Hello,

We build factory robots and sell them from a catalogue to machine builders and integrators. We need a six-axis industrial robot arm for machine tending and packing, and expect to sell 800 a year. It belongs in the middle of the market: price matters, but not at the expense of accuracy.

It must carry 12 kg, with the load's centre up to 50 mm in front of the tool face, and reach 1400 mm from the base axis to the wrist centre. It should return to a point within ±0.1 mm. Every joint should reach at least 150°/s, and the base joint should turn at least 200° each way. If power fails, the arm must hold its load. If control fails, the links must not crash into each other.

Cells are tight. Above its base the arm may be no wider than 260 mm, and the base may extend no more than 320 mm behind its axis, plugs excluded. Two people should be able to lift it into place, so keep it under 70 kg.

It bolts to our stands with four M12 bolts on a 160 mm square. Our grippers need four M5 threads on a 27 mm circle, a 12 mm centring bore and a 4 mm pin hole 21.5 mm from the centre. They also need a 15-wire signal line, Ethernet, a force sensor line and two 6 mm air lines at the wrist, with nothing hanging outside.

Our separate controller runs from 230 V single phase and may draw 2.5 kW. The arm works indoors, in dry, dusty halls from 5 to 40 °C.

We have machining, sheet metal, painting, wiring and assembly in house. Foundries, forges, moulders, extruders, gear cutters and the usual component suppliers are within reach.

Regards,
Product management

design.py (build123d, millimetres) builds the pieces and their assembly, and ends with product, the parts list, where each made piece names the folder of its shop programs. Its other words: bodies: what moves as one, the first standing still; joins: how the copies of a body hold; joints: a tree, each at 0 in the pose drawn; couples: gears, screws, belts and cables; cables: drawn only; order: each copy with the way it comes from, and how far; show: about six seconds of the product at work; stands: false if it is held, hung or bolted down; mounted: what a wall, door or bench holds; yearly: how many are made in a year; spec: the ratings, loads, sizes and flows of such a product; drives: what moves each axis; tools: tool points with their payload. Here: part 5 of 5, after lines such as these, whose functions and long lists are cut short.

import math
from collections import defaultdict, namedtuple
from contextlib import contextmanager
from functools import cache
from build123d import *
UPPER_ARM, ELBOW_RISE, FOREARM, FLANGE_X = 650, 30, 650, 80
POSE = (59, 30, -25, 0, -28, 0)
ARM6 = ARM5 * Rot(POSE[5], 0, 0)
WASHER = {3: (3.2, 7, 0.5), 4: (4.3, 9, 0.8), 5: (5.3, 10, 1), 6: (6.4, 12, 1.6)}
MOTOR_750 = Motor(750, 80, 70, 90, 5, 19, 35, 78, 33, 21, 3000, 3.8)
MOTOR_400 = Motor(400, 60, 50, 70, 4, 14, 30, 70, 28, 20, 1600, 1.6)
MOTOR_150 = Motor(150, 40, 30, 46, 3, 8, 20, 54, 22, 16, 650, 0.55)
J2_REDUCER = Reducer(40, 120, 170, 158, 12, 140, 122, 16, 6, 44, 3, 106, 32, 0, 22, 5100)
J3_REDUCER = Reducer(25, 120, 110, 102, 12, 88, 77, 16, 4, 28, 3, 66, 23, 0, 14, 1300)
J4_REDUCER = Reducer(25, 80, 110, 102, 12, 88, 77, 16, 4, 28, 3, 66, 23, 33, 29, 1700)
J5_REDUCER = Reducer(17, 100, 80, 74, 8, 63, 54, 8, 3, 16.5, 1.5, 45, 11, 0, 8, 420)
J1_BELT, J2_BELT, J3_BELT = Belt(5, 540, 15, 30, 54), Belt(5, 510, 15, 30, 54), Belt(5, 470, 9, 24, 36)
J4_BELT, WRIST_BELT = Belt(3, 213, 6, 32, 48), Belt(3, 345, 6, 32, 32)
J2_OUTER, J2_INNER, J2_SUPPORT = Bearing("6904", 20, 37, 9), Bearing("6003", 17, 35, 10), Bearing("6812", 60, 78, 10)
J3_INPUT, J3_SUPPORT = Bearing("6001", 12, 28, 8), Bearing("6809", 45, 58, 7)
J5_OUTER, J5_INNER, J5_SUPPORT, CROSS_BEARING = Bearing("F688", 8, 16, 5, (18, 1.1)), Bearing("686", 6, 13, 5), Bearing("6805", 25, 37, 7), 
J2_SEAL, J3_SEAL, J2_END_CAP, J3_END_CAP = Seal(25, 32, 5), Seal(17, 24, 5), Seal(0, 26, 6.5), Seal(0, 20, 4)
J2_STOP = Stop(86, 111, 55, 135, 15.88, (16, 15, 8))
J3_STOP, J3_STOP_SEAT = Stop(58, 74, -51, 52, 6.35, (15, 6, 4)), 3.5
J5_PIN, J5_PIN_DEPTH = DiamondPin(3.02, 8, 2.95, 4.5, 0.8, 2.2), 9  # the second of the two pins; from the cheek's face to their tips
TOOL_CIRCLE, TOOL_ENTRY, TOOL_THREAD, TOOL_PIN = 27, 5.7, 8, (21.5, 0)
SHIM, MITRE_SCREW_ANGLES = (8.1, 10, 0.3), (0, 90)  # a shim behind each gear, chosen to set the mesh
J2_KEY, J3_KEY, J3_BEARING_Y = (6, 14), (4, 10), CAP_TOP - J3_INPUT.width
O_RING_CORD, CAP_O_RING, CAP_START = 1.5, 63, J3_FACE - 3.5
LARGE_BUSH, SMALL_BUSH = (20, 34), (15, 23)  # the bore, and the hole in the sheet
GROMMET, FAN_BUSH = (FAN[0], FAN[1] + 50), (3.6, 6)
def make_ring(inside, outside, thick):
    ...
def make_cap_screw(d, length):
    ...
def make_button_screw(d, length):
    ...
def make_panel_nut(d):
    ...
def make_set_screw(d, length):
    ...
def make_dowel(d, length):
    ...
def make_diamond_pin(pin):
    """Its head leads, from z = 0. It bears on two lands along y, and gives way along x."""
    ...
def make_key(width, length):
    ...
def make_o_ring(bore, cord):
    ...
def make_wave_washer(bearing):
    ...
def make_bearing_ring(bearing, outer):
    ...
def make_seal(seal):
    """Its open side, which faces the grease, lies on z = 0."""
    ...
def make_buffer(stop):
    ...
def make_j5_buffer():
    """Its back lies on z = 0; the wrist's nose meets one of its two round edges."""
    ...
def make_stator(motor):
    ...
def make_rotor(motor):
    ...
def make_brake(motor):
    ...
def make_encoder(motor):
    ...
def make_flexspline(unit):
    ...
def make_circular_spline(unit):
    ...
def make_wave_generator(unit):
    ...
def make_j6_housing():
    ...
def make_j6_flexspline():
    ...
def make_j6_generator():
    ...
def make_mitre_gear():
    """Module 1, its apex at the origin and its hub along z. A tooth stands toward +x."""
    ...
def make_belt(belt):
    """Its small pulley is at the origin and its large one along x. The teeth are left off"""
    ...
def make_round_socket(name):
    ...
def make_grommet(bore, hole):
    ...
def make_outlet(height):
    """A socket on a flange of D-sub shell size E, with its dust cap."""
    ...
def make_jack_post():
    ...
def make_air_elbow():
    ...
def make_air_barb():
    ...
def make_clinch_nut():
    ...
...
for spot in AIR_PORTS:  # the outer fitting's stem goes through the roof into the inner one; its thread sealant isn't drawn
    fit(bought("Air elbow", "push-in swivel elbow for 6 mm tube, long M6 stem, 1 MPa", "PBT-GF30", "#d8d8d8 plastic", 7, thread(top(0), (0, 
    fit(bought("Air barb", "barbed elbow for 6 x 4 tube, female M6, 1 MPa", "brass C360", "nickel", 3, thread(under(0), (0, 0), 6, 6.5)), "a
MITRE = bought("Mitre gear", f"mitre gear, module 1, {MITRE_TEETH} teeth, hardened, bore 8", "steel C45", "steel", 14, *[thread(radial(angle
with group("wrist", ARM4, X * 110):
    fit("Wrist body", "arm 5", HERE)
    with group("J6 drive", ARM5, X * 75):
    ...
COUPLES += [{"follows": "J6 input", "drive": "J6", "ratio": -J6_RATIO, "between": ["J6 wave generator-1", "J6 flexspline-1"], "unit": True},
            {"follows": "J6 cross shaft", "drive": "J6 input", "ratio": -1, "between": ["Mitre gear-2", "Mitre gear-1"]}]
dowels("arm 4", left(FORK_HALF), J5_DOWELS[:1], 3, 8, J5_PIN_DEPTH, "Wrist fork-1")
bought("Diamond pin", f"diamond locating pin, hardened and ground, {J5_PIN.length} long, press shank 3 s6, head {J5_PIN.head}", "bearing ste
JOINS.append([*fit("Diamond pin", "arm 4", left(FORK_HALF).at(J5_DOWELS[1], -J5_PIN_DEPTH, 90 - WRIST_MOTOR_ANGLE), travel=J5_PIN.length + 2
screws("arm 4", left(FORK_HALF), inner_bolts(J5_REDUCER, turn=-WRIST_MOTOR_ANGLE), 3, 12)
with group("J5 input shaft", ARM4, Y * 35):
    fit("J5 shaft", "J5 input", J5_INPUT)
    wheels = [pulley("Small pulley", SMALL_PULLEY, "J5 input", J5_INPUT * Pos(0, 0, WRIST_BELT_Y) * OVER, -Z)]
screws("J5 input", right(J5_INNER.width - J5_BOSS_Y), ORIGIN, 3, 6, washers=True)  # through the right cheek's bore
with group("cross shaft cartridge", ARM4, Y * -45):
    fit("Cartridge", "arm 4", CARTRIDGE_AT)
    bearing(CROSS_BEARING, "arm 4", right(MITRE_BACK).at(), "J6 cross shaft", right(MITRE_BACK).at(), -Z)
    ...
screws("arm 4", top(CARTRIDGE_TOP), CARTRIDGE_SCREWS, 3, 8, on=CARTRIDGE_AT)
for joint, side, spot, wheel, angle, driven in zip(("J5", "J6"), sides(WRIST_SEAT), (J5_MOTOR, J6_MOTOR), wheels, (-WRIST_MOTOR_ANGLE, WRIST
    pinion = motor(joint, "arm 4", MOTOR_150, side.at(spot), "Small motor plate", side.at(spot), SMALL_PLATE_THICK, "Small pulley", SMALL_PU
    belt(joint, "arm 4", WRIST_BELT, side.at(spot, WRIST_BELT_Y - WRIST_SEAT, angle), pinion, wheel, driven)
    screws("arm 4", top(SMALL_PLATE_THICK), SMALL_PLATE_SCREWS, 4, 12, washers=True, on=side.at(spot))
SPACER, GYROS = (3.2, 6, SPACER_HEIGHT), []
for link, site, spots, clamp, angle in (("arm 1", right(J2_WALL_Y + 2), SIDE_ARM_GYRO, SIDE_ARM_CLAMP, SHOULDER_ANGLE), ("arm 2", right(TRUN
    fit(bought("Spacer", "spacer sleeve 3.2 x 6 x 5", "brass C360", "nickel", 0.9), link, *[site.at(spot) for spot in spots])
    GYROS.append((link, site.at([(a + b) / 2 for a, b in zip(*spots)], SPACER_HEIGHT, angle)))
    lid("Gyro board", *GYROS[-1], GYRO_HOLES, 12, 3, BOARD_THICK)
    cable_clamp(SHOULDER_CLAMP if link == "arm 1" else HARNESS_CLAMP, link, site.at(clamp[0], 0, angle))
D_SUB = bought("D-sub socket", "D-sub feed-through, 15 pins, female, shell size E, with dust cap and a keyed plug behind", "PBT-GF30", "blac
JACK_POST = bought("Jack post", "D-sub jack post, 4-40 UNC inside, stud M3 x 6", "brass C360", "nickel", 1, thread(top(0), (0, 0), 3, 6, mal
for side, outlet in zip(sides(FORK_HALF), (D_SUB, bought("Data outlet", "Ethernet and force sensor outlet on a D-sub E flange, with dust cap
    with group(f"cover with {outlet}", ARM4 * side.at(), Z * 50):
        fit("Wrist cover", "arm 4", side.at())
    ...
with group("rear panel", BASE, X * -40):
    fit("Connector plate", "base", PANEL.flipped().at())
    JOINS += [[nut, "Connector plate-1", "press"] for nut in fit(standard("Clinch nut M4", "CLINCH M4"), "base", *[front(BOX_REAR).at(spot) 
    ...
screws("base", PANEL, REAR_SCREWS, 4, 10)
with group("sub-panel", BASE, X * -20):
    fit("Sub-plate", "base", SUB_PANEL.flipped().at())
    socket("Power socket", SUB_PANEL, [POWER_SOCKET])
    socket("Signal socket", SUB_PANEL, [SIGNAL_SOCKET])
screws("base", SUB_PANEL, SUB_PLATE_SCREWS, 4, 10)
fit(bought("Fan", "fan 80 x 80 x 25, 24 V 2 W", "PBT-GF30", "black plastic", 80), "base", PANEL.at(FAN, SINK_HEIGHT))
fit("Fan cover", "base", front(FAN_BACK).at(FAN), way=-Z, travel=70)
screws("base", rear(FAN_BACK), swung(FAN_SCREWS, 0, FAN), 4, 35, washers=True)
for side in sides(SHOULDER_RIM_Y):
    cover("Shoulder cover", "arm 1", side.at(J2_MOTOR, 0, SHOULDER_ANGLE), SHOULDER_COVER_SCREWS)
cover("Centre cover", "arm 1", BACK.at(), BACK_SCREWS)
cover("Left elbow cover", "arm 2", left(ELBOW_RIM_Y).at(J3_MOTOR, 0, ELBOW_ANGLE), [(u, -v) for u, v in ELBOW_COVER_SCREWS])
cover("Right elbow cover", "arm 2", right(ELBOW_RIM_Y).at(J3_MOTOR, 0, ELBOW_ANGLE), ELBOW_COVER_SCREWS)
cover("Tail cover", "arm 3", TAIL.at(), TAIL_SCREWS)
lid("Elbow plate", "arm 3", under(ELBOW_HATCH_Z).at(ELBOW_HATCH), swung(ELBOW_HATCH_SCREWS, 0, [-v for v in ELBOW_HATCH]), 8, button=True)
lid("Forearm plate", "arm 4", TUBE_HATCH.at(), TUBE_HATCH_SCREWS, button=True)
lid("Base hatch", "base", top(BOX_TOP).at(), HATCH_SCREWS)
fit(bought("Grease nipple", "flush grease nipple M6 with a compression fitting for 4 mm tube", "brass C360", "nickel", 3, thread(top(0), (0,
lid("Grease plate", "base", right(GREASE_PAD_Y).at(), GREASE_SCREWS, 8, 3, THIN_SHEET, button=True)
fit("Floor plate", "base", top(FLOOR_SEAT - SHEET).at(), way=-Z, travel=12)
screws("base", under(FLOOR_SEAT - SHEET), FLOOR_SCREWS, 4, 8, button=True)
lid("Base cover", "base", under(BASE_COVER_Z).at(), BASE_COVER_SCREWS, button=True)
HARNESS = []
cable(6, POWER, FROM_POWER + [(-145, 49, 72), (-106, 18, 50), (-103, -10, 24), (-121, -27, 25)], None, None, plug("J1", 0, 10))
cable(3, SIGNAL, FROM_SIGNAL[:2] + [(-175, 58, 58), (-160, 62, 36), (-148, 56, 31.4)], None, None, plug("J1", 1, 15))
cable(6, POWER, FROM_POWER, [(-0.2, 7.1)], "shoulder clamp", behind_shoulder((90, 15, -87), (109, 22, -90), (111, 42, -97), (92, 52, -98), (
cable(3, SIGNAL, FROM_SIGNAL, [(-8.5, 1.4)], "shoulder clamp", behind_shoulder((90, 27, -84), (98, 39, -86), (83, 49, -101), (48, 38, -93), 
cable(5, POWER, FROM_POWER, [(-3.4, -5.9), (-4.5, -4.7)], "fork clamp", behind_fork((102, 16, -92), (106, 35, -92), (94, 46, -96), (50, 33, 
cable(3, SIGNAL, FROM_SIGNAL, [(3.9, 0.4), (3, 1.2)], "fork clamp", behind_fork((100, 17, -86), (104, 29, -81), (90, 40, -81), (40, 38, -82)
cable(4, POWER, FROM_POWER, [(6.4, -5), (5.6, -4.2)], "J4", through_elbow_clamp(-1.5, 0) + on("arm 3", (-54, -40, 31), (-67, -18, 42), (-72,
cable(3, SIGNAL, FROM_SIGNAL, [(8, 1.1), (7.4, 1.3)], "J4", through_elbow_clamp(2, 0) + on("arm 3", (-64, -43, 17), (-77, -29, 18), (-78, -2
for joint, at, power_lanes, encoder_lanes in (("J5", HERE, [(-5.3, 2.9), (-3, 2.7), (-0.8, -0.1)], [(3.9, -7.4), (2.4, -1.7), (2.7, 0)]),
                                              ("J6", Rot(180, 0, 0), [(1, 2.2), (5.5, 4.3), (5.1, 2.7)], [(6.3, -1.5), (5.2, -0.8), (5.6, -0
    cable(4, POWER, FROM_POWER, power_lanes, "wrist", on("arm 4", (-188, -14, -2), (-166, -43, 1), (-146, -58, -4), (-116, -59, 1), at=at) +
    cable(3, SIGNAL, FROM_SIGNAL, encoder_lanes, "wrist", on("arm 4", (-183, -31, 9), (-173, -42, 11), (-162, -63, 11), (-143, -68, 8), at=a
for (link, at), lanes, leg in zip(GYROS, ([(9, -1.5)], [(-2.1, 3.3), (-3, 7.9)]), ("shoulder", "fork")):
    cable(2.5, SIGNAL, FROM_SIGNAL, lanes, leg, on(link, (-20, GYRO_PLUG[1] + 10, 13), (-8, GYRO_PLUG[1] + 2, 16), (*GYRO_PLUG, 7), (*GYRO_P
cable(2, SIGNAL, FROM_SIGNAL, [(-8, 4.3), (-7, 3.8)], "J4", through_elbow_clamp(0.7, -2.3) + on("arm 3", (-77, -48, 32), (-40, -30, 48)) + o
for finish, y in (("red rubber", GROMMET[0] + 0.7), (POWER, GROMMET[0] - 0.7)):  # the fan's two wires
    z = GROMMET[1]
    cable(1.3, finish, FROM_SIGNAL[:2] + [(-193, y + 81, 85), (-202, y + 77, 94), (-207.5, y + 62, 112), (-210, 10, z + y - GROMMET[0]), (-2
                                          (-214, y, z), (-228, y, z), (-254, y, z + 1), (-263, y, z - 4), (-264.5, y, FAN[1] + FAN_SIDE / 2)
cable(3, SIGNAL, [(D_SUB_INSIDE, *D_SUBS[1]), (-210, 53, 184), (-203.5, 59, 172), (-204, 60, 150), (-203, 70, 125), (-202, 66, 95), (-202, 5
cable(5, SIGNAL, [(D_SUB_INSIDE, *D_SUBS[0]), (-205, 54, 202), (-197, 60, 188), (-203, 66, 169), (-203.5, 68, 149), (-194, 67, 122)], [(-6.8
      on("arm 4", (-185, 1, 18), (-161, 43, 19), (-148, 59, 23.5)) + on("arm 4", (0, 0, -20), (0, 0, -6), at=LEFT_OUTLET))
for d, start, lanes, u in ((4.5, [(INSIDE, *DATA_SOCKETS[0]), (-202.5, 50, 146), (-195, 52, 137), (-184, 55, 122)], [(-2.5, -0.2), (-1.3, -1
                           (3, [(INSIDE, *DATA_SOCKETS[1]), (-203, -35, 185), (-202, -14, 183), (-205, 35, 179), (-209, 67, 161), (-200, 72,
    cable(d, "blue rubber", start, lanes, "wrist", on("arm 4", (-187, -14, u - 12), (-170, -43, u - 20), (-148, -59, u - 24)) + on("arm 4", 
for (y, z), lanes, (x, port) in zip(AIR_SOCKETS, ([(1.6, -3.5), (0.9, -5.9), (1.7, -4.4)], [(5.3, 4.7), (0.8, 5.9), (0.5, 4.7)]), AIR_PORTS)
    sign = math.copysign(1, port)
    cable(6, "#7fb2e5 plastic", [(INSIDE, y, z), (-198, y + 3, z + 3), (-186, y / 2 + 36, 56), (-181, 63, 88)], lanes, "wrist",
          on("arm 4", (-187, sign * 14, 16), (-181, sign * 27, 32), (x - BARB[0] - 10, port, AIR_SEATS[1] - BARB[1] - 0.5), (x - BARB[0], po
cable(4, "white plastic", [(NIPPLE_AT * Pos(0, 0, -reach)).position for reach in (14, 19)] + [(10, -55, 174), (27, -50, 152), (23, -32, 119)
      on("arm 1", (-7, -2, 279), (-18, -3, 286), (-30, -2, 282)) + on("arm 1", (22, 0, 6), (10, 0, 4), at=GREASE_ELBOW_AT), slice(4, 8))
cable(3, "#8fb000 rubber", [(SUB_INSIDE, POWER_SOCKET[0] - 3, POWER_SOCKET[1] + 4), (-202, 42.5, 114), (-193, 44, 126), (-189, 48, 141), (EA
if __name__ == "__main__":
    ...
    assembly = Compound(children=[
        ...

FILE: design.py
        *[at * make_bearing_ring(J2_INNER, outer=False) for at in AT["Bearing 6003 inner ring"]],  # Bearing 6003 inner ring
        *[at * make_o_ring(140, O_RING_CORD) for at in AT["O-ring 140"]],  # O-ring 140
        *[at * make_flexspline(J2_REDUCER) for at in AT["J2 flexspline"]],  # J2 flexspline
        *[at * make_circular_spline(J2_REDUCER) for at in AT["J2 circular spline"]],  # J2 circular spline
        *[at * make_wave_generator(J2_REDUCER) for at in AT["J2 wave generator"]],  # J2 wave generator
        *[at * make_key(*J2_KEY) for at in AT["Key 6x14"]],  # Key 6x14
        *[at * make_o_ring(109, O_RING_CORD) for at in AT["O-ring 109"]],  # O-ring 109

        *[at * make_seal(J2_SEAL) for at in AT["Oil seal 25"]],  # Oil seal 25
        *[at * make_seal(J2_END_CAP) for at in AT["End cap 26"]],  # End cap 26
        *[at * make_buffer(J2_STOP) for at in AT["J2 buffer"]],  # J2 buffer
        *[at * make_bearing_ring(J2_SUPPORT, outer=True) for at in AT["Bearing 6812 outer ring"]],  # Bearing 6812 outer ring
        *[at * make_bearing_ring(J2_SUPPORT, outer=False) for at in AT["Bearing 6812 inner ring"]],  # Bearing 6812 inner ring
        *[at * make_grease_elbow() for at in AT["Grease elbow"]],  # Grease elbow
        *[at * make_ring(*BRASS_PAD) for at in AT["Brass pad"]],  # Brass pad
        *[at * make_stator(MOTOR_750) for at in AT["J2 motor stator"]],  # J2 motor stator
        *[at * make_rotor(MOTOR_750) for at in AT["J2 motor rotor"]],  # J2 motor rotor
        *[at * make_brake(MOTOR_750) for at in AT["J2 motor brake"]],  # J2 motor brake
        *[at * make_encoder(MOTOR_750) for at in AT["J2 motor encoder"]],  # J2 motor encoder
        *[at * make_belt(J2_BELT) for at in AT["Belt 510"]],  # Belt 510
        *[at * make_wave_washer(J3_INPUT) for at in AT["Wave washer 28"]],  # Wave washer 28
        *[at * make_bearing_ring(J3_INPUT, outer=True) for at in AT["Bearing 6001 outer ring"]],  # Bearing 6001 outer ring
        *[at * make_bearing_ring(J3_INPUT, outer=False) for at in AT["Bearing 6001 inner ring"]],  # Bearing 6001 inner ring
        *[at * make_o_ring(90, O_RING_CORD) for at in AT["O-ring 90"]],  # O-ring 90
        *[at * make_o_ring(CAP_O_RING, O_RING_CORD) for at in AT["O-ring 63"]],  # O-ring 63
        *[at * make_seal(J3_SEAL) for at in AT["Oil seal 17"]],  # Oil seal 17
        *[at * make_seal(J3_END_CAP) for at in AT["End cap 20"]],  # End cap 20
        *[at * make_buffer(J3_STOP) for at in AT["J3 buffer"]],  # J3 buffer
        *[at * make_j5_buffer() for at in AT["J5 buffer"]],  # J5 buffer
        *[at * make_flexspline(J3_REDUCER) for at in AT["J3 flexspline"]],  # J3 flexspline
        *[at * make_circular_spline(J3_REDUCER) for at in AT["J3 circular spline"]],  # J3 circular spline
        *[at * make_wave_generator(J3_REDUCER) for at in AT["J3 wave generator"]],  # J3 wave generator
        *[at * make_bearing_ring(J3_SUPPORT, outer=True) for at in AT["Bearing 6809 outer ring"]],  # Bearing 6809 outer ring
        *[at * make_bearing_ring(J3_SUPPORT, outer=False) for at in AT["Bearing 6809 inner ring"]],  # Bearing 6809 inner ring
        *[at * make_flexspline(J4_REDUCER) for at in AT["J4 flexspline"]],  # J4 flexspline
        *[at * make_circular_spline(J4_REDUCER) for at in AT["J4 circular spline"]],  # J4 circular spline
        *[at * make_wave_generator(J4_REDUCER) for at in AT["J4 wave generator"]],  # J4 wave generator
        *[at * make_lamp() for at in AT["Lamp"]],  # Lamp
        *[at * make_stator(MOTOR_150) for at in AT["Wrist motor stator"]],  # Wrist motor stator
        *[at * make_rotor(MOTOR_150) for at in AT["Wrist motor rotor"]],  # Wrist motor rotor
        *[at * make_brake(MOTOR_150) for at in AT["Wrist motor brake"]],  # Wrist motor brake
        *[at * make_encoder(MOTOR_150) for at in AT["Wrist motor encoder"]],  # Wrist motor encoder
        *[at * make_belt(J4_BELT) for at in AT["Belt 213"]],  # Belt 213
        *[at * make_grommet(*SMALL_BUSH) for at in AT["Grommet 23"]],  # Grommet 23
        *[at * make_key(*J3_KEY) for at in AT["Key 4x10"]],  # Key 4x10
        *[at * make_stator(MOTOR_400) for at in AT["J3 motor stator"]],  # J3 motor stator
        *[at * make_rotor(MOTOR_400) for at in AT["J3 motor rotor"]],  # J3 motor rotor
        *[at * make_brake(MOTOR_400) for at in AT["J3 motor brake"]],  # J3 motor brake
        *[at * make_encoder(MOTOR_400) for at in AT["J3 motor encoder"]],  # J3 motor encoder
        *[at * make_belt(J3_BELT) for at in AT["Belt 470"]],  # Belt 470
        *[at * make_air_elbow() for at in AT["Air elbow"]],  # Air elbow
        *[at * make_air_barb() for at in AT["Air barb"]],  # Air barb
        *[at * make_mitre_gear() for at in AT["Mitre gear"]],  # Mitre gear
        *[at * make_ring(*SHIM) for at in AT["Shim"]],  # Shim
        *[at * make_j6_housing() for at in AT["J6 housing"]],  # J6 housing
        *[at * make_j6_flexspline() for at in AT["J6 flexspline"]],  # J6 flexspline
        *[at * make_j6_generator() for at in AT["J6 wave generator"]],  # J6 wave generator
        *[at * make_flexspline(J5_REDUCER) for at in AT["J5 flexspline"]],  # J5 flexspline
        *[at * make_circular_spline(J5_REDUCER) for at in AT["J5 circular spline"]],  # J5 circular spline
        *[at * make_wave_generator(J5_REDUCER) for at in AT["J5 wave generator"]],  # J5 wave generator
        *[at * make_bearing_ring(J5_OUTER, outer=True) for at in AT["Bearing F688 outer ring"]],  # Bearing F688 outer ring
        *[at * make_bearing_ring(J5_OUTER, outer=False) for at in AT["Bearing F688 inner ring"]],  # Bearing F688 inner ring
        *[at * make_bearing_ring(J5_INNER, outer=True) for at in AT["Bearing 686 outer ring"]],  # Bearing 686 outer ring
        *[at * make_bearing_ring(J5_INNER, outer=False) for at in AT["Bearing 686 inner ring"]],  # Bearing 686 inner ring
        *[at * make_bearing_ring(J5_SUPPORT, outer=True) for at in AT["Bearing 6805 outer ring"]],  # Bearing 6805 outer ring
        *[at * make_bearing_ring(J5_SUPPORT, outer=False) for at in AT["Bearing 6805 inner ring"]],  # Bearing 6805 inner ring
        *[at * make_bearing_ring(CROSS_BEARING, outer=True) for at in AT["Bearing 688 outer ring"]],  # Bearing 688 outer ring
        *[at * make_bearing_ring(CROSS_BEARING, outer=False) for at in AT["Bearing 688 inner ring"]],  # Bearing 688 inner ring
        *[at * make_belt(WRIST_BELT) for at in AT["Belt 345"]],  # Belt 345
        *[at * make_ring(*SPACER) for at in AT["Spacer"]],  # Spacer
        *[at * make_cable_clamp(*HARNESS_CLAMP) for at in AT["Cable clamp 18"]],  # Cable clamp 18
        *[at * make_cable_clamp(*SHOULDER_CLAMP) for at in AT["Cable clamp 20"]],  # Cable clamp 20
        *[at * make_cable_clamp(*LEAD_CLAMP) for at in AT["Cable clamp 7"]],  # Cable clamp 7
        *[at * make_outlet(7) for at in AT["D-sub socket"]],  # D-sub socket
        *[at * make_outlet(14) for at in AT["Data outlet"]],  # Data outlet
        *[at * make_outlet(9) for at in AT["Brake connector"]],  # Brake connector
        *[at * make_jack_post() for at in AT["Jack post"]],  # Jack post
        *[at * make_thermal_pad() for at in AT["Thermal pad"]],  # Thermal pad
        *[at * make_grommet(*FAN_BUSH) for at in AT["Grommet 6"]],  # Grommet 6
        *[at * make_round_socket("Ethernet socket") for at in AT["Ethernet socket"]],  # Ethernet socket
        *[at * make_round_socket("Sensor socket") for at in AT["Sensor socket"]],  # Sensor socket
        *[at * make_round_socket("Air bulkhead") for at in AT["Air bulkhead"]],  # Air bulkhead
        *[at * make_round_socket("Power socket") for at in AT["Power socket"]],  # Power socket
        *[at * make_round_socket("Signal socket") for at in AT["Signal socket"]],  # Signal socket
        *[at * make_fan() for at in AT["Fan"]],  # Fan
        *[at * make_grease_nipple() for at in AT["Grease nipple"]],  # Grease nipple
        *[at * make_button_screw(3, 8) for at in AT["Button screw M3x8"]],  # Button screw M3x8
        *[at * make_button_screw(4, 6) for at in AT["Button screw M4x6"]],  # Button screw M4x6
        *[at * make_button_screw(4, 8) for at in AT["Button screw M4x8"]],  # Button screw M4x8
        *[at * make_button_screw(4, 10) for at in AT["Button screw M4x10"]],  # Button screw M4x10
        *[at * make_button_screw(4, 20) for at in AT["Button screw M4x20"]],  # Button screw M4x20
        *[at * make_button_screw(5, 6) for at in AT["Button screw M5x6"]],  # Button screw M5x6
        *[at * make_button_screw(5, 12) for at in AT["Button screw M5x12"]],  # Button screw M5x12
        *[at * make_cap_screw(3, 6) for at in AT["Cap screw M3x6"]],  # Cap screw M3x6
        *[at * make_cap_screw(3, 8) for at in AT["Cap screw M3x8"]],  # Cap screw M3x8
        *[at * make_cap_screw(3, 12) for at in AT["Cap screw M3x12"]],  # Cap screw M3x12
        *[at * make_cap_screw(3, 16) for at in AT["Cap screw M3x16"]],  # Cap screw M3x16
        *[at * make_cap_screw(3, 25) for at in AT["Cap screw M3x25"]],  # Cap screw M3x25
        *[at * make_cap_screw(4, 8) for at in AT["Cap screw M4x8"]],  # Cap screw M4x8
        *[at * make_cap_screw(4, 10) for at in AT["Cap screw M4x10"]],  # Cap screw M4x10
        *[at * make_cap_screw(4, 12) for at in AT["Cap screw M4x12"]],  # Cap screw M4x12
        *[at * make_cap_screw(4, 16) for at in AT["Cap screw M4x16"]],  # Cap screw M4x16
        *[at * make_cap_screw(4, 20) for at in AT["Cap screw M4x20"]],  # Cap screw M4x20
        *[at * make_cap_screw(4, 25) for at in AT["Cap screw M4x25"]],  # Cap screw M4x25
        *[at * make_cap_screw(4, 30) for at in AT["Cap screw M4x30"]],  # Cap screw M4x30
        *[at * make_cap_screw(4, 35) for at in AT["Cap screw M4x35"]],  # Cap screw M4x35
        *[at * make_cap_screw(5, 12) for at in AT["Cap screw M5x12"]],  # Cap screw M5x12
        *[at * make_cap_screw(5, 14) for at in AT["Cap screw M5x14"]],  # Cap screw M5x14
        *[at * make_cap_screw(6, 14) for at in AT["Cap screw M6x14"]],  # Cap screw M6x14
        *[at * make_cap_screw(6, 16) for at in AT["Cap screw M6x16"]],  # Cap screw M6x16
        *[at * make_cap_screw(6, 25) for at in AT["Cap screw M6x25"]],  # Cap screw M6x25
        *[at * make_cap_screw(6, 30) for at in AT["Cap screw M6x30"]],  # Cap screw M6x30
        *[at * make_cap_screw(6, 35) for at in AT["Cap screw M6x35"]],  # Cap screw M6x35
        *[at * make_cap_screw(6, 40) for at in AT["Cap screw M6x40"]],  # Cap screw M6x40
        *[at * make_cap_screw(6, 45) for at in AT["Cap screw M6x45"]],  # Cap screw M6x45
        *[at * make_cap_screw(8, 30) for at in AT["Cap screw M8x30"]],  # Cap screw M8x30
        *[at * make_cap_screw(10, 30) for at in AT["Cap screw M10x30"]],  # Cap screw M10x30
        *[at * make_clinch_nut() for at in AT["Clinch nut M4"]],  # Clinch nut M4
        *[at * make_dowel(3, 8) for at in AT["Dowel 3x8"]],  # Dowel 3x8
        *[at * make_diamond_pin(J5_PIN) for at in AT["Diamond pin"]],  # Diamond pin
        *[at * make_dowel(4, 10) for at in AT["Dowel 4x10"]],  # Dowel 4x10
        *[at * make_dowel(6, 16) for at in AT["Dowel 6x16"]],  # Dowel 6x16
        *[at * make_dowel(8, 16) for at in AT["Dowel 8x16"]],  # Dowel 8x16
        *[at * make_dowel(8, 14) for at in AT["Dowel 8x14"]],  # Dowel 8x14
        *[at * make_dowel(8, 20) for at in AT["Dowel 8x20"]],  # Dowel 8x20
        *[at * make_panel_nut(12) for at in AT["Lock nut M12"]],  # Lock nut M12
        *[at * make_panel_nut(16) for at in AT["Lock nut M16"]],  # Lock nut M16
        *[at * make_panel_nut(25) for at in AT["Lock nut M25"]],  # Lock nut M25
        *[at * make_panel_nut(36) for at in AT["Lock nut M36"]],  # Lock nut M36
        *[at * make_panel_nut(12) for at in AT["Plastic nut M12"]],  # Plastic nut M12
        *[at * make_set_screw(3, 4) for at in AT["Set screw M3x4"]],  # Set screw M3x4
        *[at * make_set_screw(3, 6) for at in AT["Set screw M3x6"]],  # Set screw M3x6
        *[at * make_set_screw(4, 4) for at in AT["Set screw M4x4"]],  # Set screw M4x4
        *[at * make_set_screw(4, 6) for at in AT["Set screw M4x6"]],  # Set screw M4x6
        *[at * make_set_screw(4, 8) for at in AT["Set screw M4x8"]],  # Set screw M4x8
        *[at * make_set_screw(5, 8) for at in AT["Set screw M5x8"]],  # Set screw M5x8
        *[at * make_set_screw(5, 10) for at in AT["Set screw M5x10"]],  # Set screw M5x10
        *[at * make_ring(*WASHER[4]) for at in AT["Washer M4"]],  # Washer M4
        *[at * make_ring(*WASHER[5]) for at in AT["Washer M5"]],  # Washer M5
        *[at * make_ring(*WASHER[6]) for at in AT["Washer M6"]],  # Washer M6
        *[at * make_ring(*WASHER[3]) for at in AT["Washer M3"]],  # Washer M3
    ])

product = {
    "name": "Six-axis industrial robot arm, 12 kg, 1400 mm", "yearly": 800, "pieces": PIECES, "bodies": dict(BODIES), "joins": JOINS, "joints": JOINTS, "couples": COUPLES,
    "drives": DRIVES, "tools": [{"on": "Tool flange-1", "at": list((ARM6 * Pos(FLANGE_X, 0, 0)).position), "payload_kg": 12}],
    # The controller (200 to 240 V single phase, 2.5 kVA) holds the mains breaker, the six servo drivers with their overload trips, the fused 24 V and 5 V
    # and the two-channel stop circuit, which cuts the drivers and lets the brakes close.
    # Earth: from the power socket's pin and shell to the base's own stud, and by a core of each motor's cable to the link that carries the motor.
    # Power socket: 200 V three-phase from each driver, and earth: 23 of its 24 contacts of 13 A, two for each J1 phase and for earth. One cable a motor:
    #   J1 5.7 A (17 A peak) and J2 4.4 A (13 A), 1.25 mm2; J3 2.8 A (8.5 A), 0.75 mm2; J4, J5 and J6 1.6 A (4.8 A), 0.3 mm2.
    # Signal socket, 32 of its 37 contacts: 24 V for each brake (0.25 to 0.4 A), whose cores join the motor's cable behind the panel; 5 V 0.15 A and a serial pair for each encoder,
    #   which keeps its turns without a battery; 5 V 10 mA and a serial pair for each gyro board; 24 V for the lamp (20 mA) and the fan (0.1 A).
    # The brake connector takes the brake release box and is wired to the brake lines. User lines to the wrist: D-sub (30 V 1 A), Ethernet, force sensor, two air tubes (0.59 MPa).
    "cables": HARNESS,
    "order": BENCH[0], "stands": False, "mounted": ["Base-1"],  # on four M12 bolts, which belong to the stand
    "show": [
        {"move": dict(zip(("J1", "J2", "J3", "J4", "J5", "J6"), [a - b for a, b in zip(angles, POSE)])), "seconds": seconds} for *angles, seconds in (
            (59, -45, -5, 0, -40, 0, 1.3), (59, -15, 5, 0, -80, 90, 0.8), (-60, -10, 15, 100, -60, 200, 1.5), (-90, -50, 0, 0, -40, -180, 1.2), (*POSE, 1.5))],
    # Volts and watts are those of the controller's supply; the arm itself gets the drivers' 200 V
    "spec": {"grams": 63000, "volts": 230, "watts": 2500, "mates": [["Base-1", "holes 160"], ["Tool flange-1", f"PCD {TOOL_CIRCLE}"]]}}
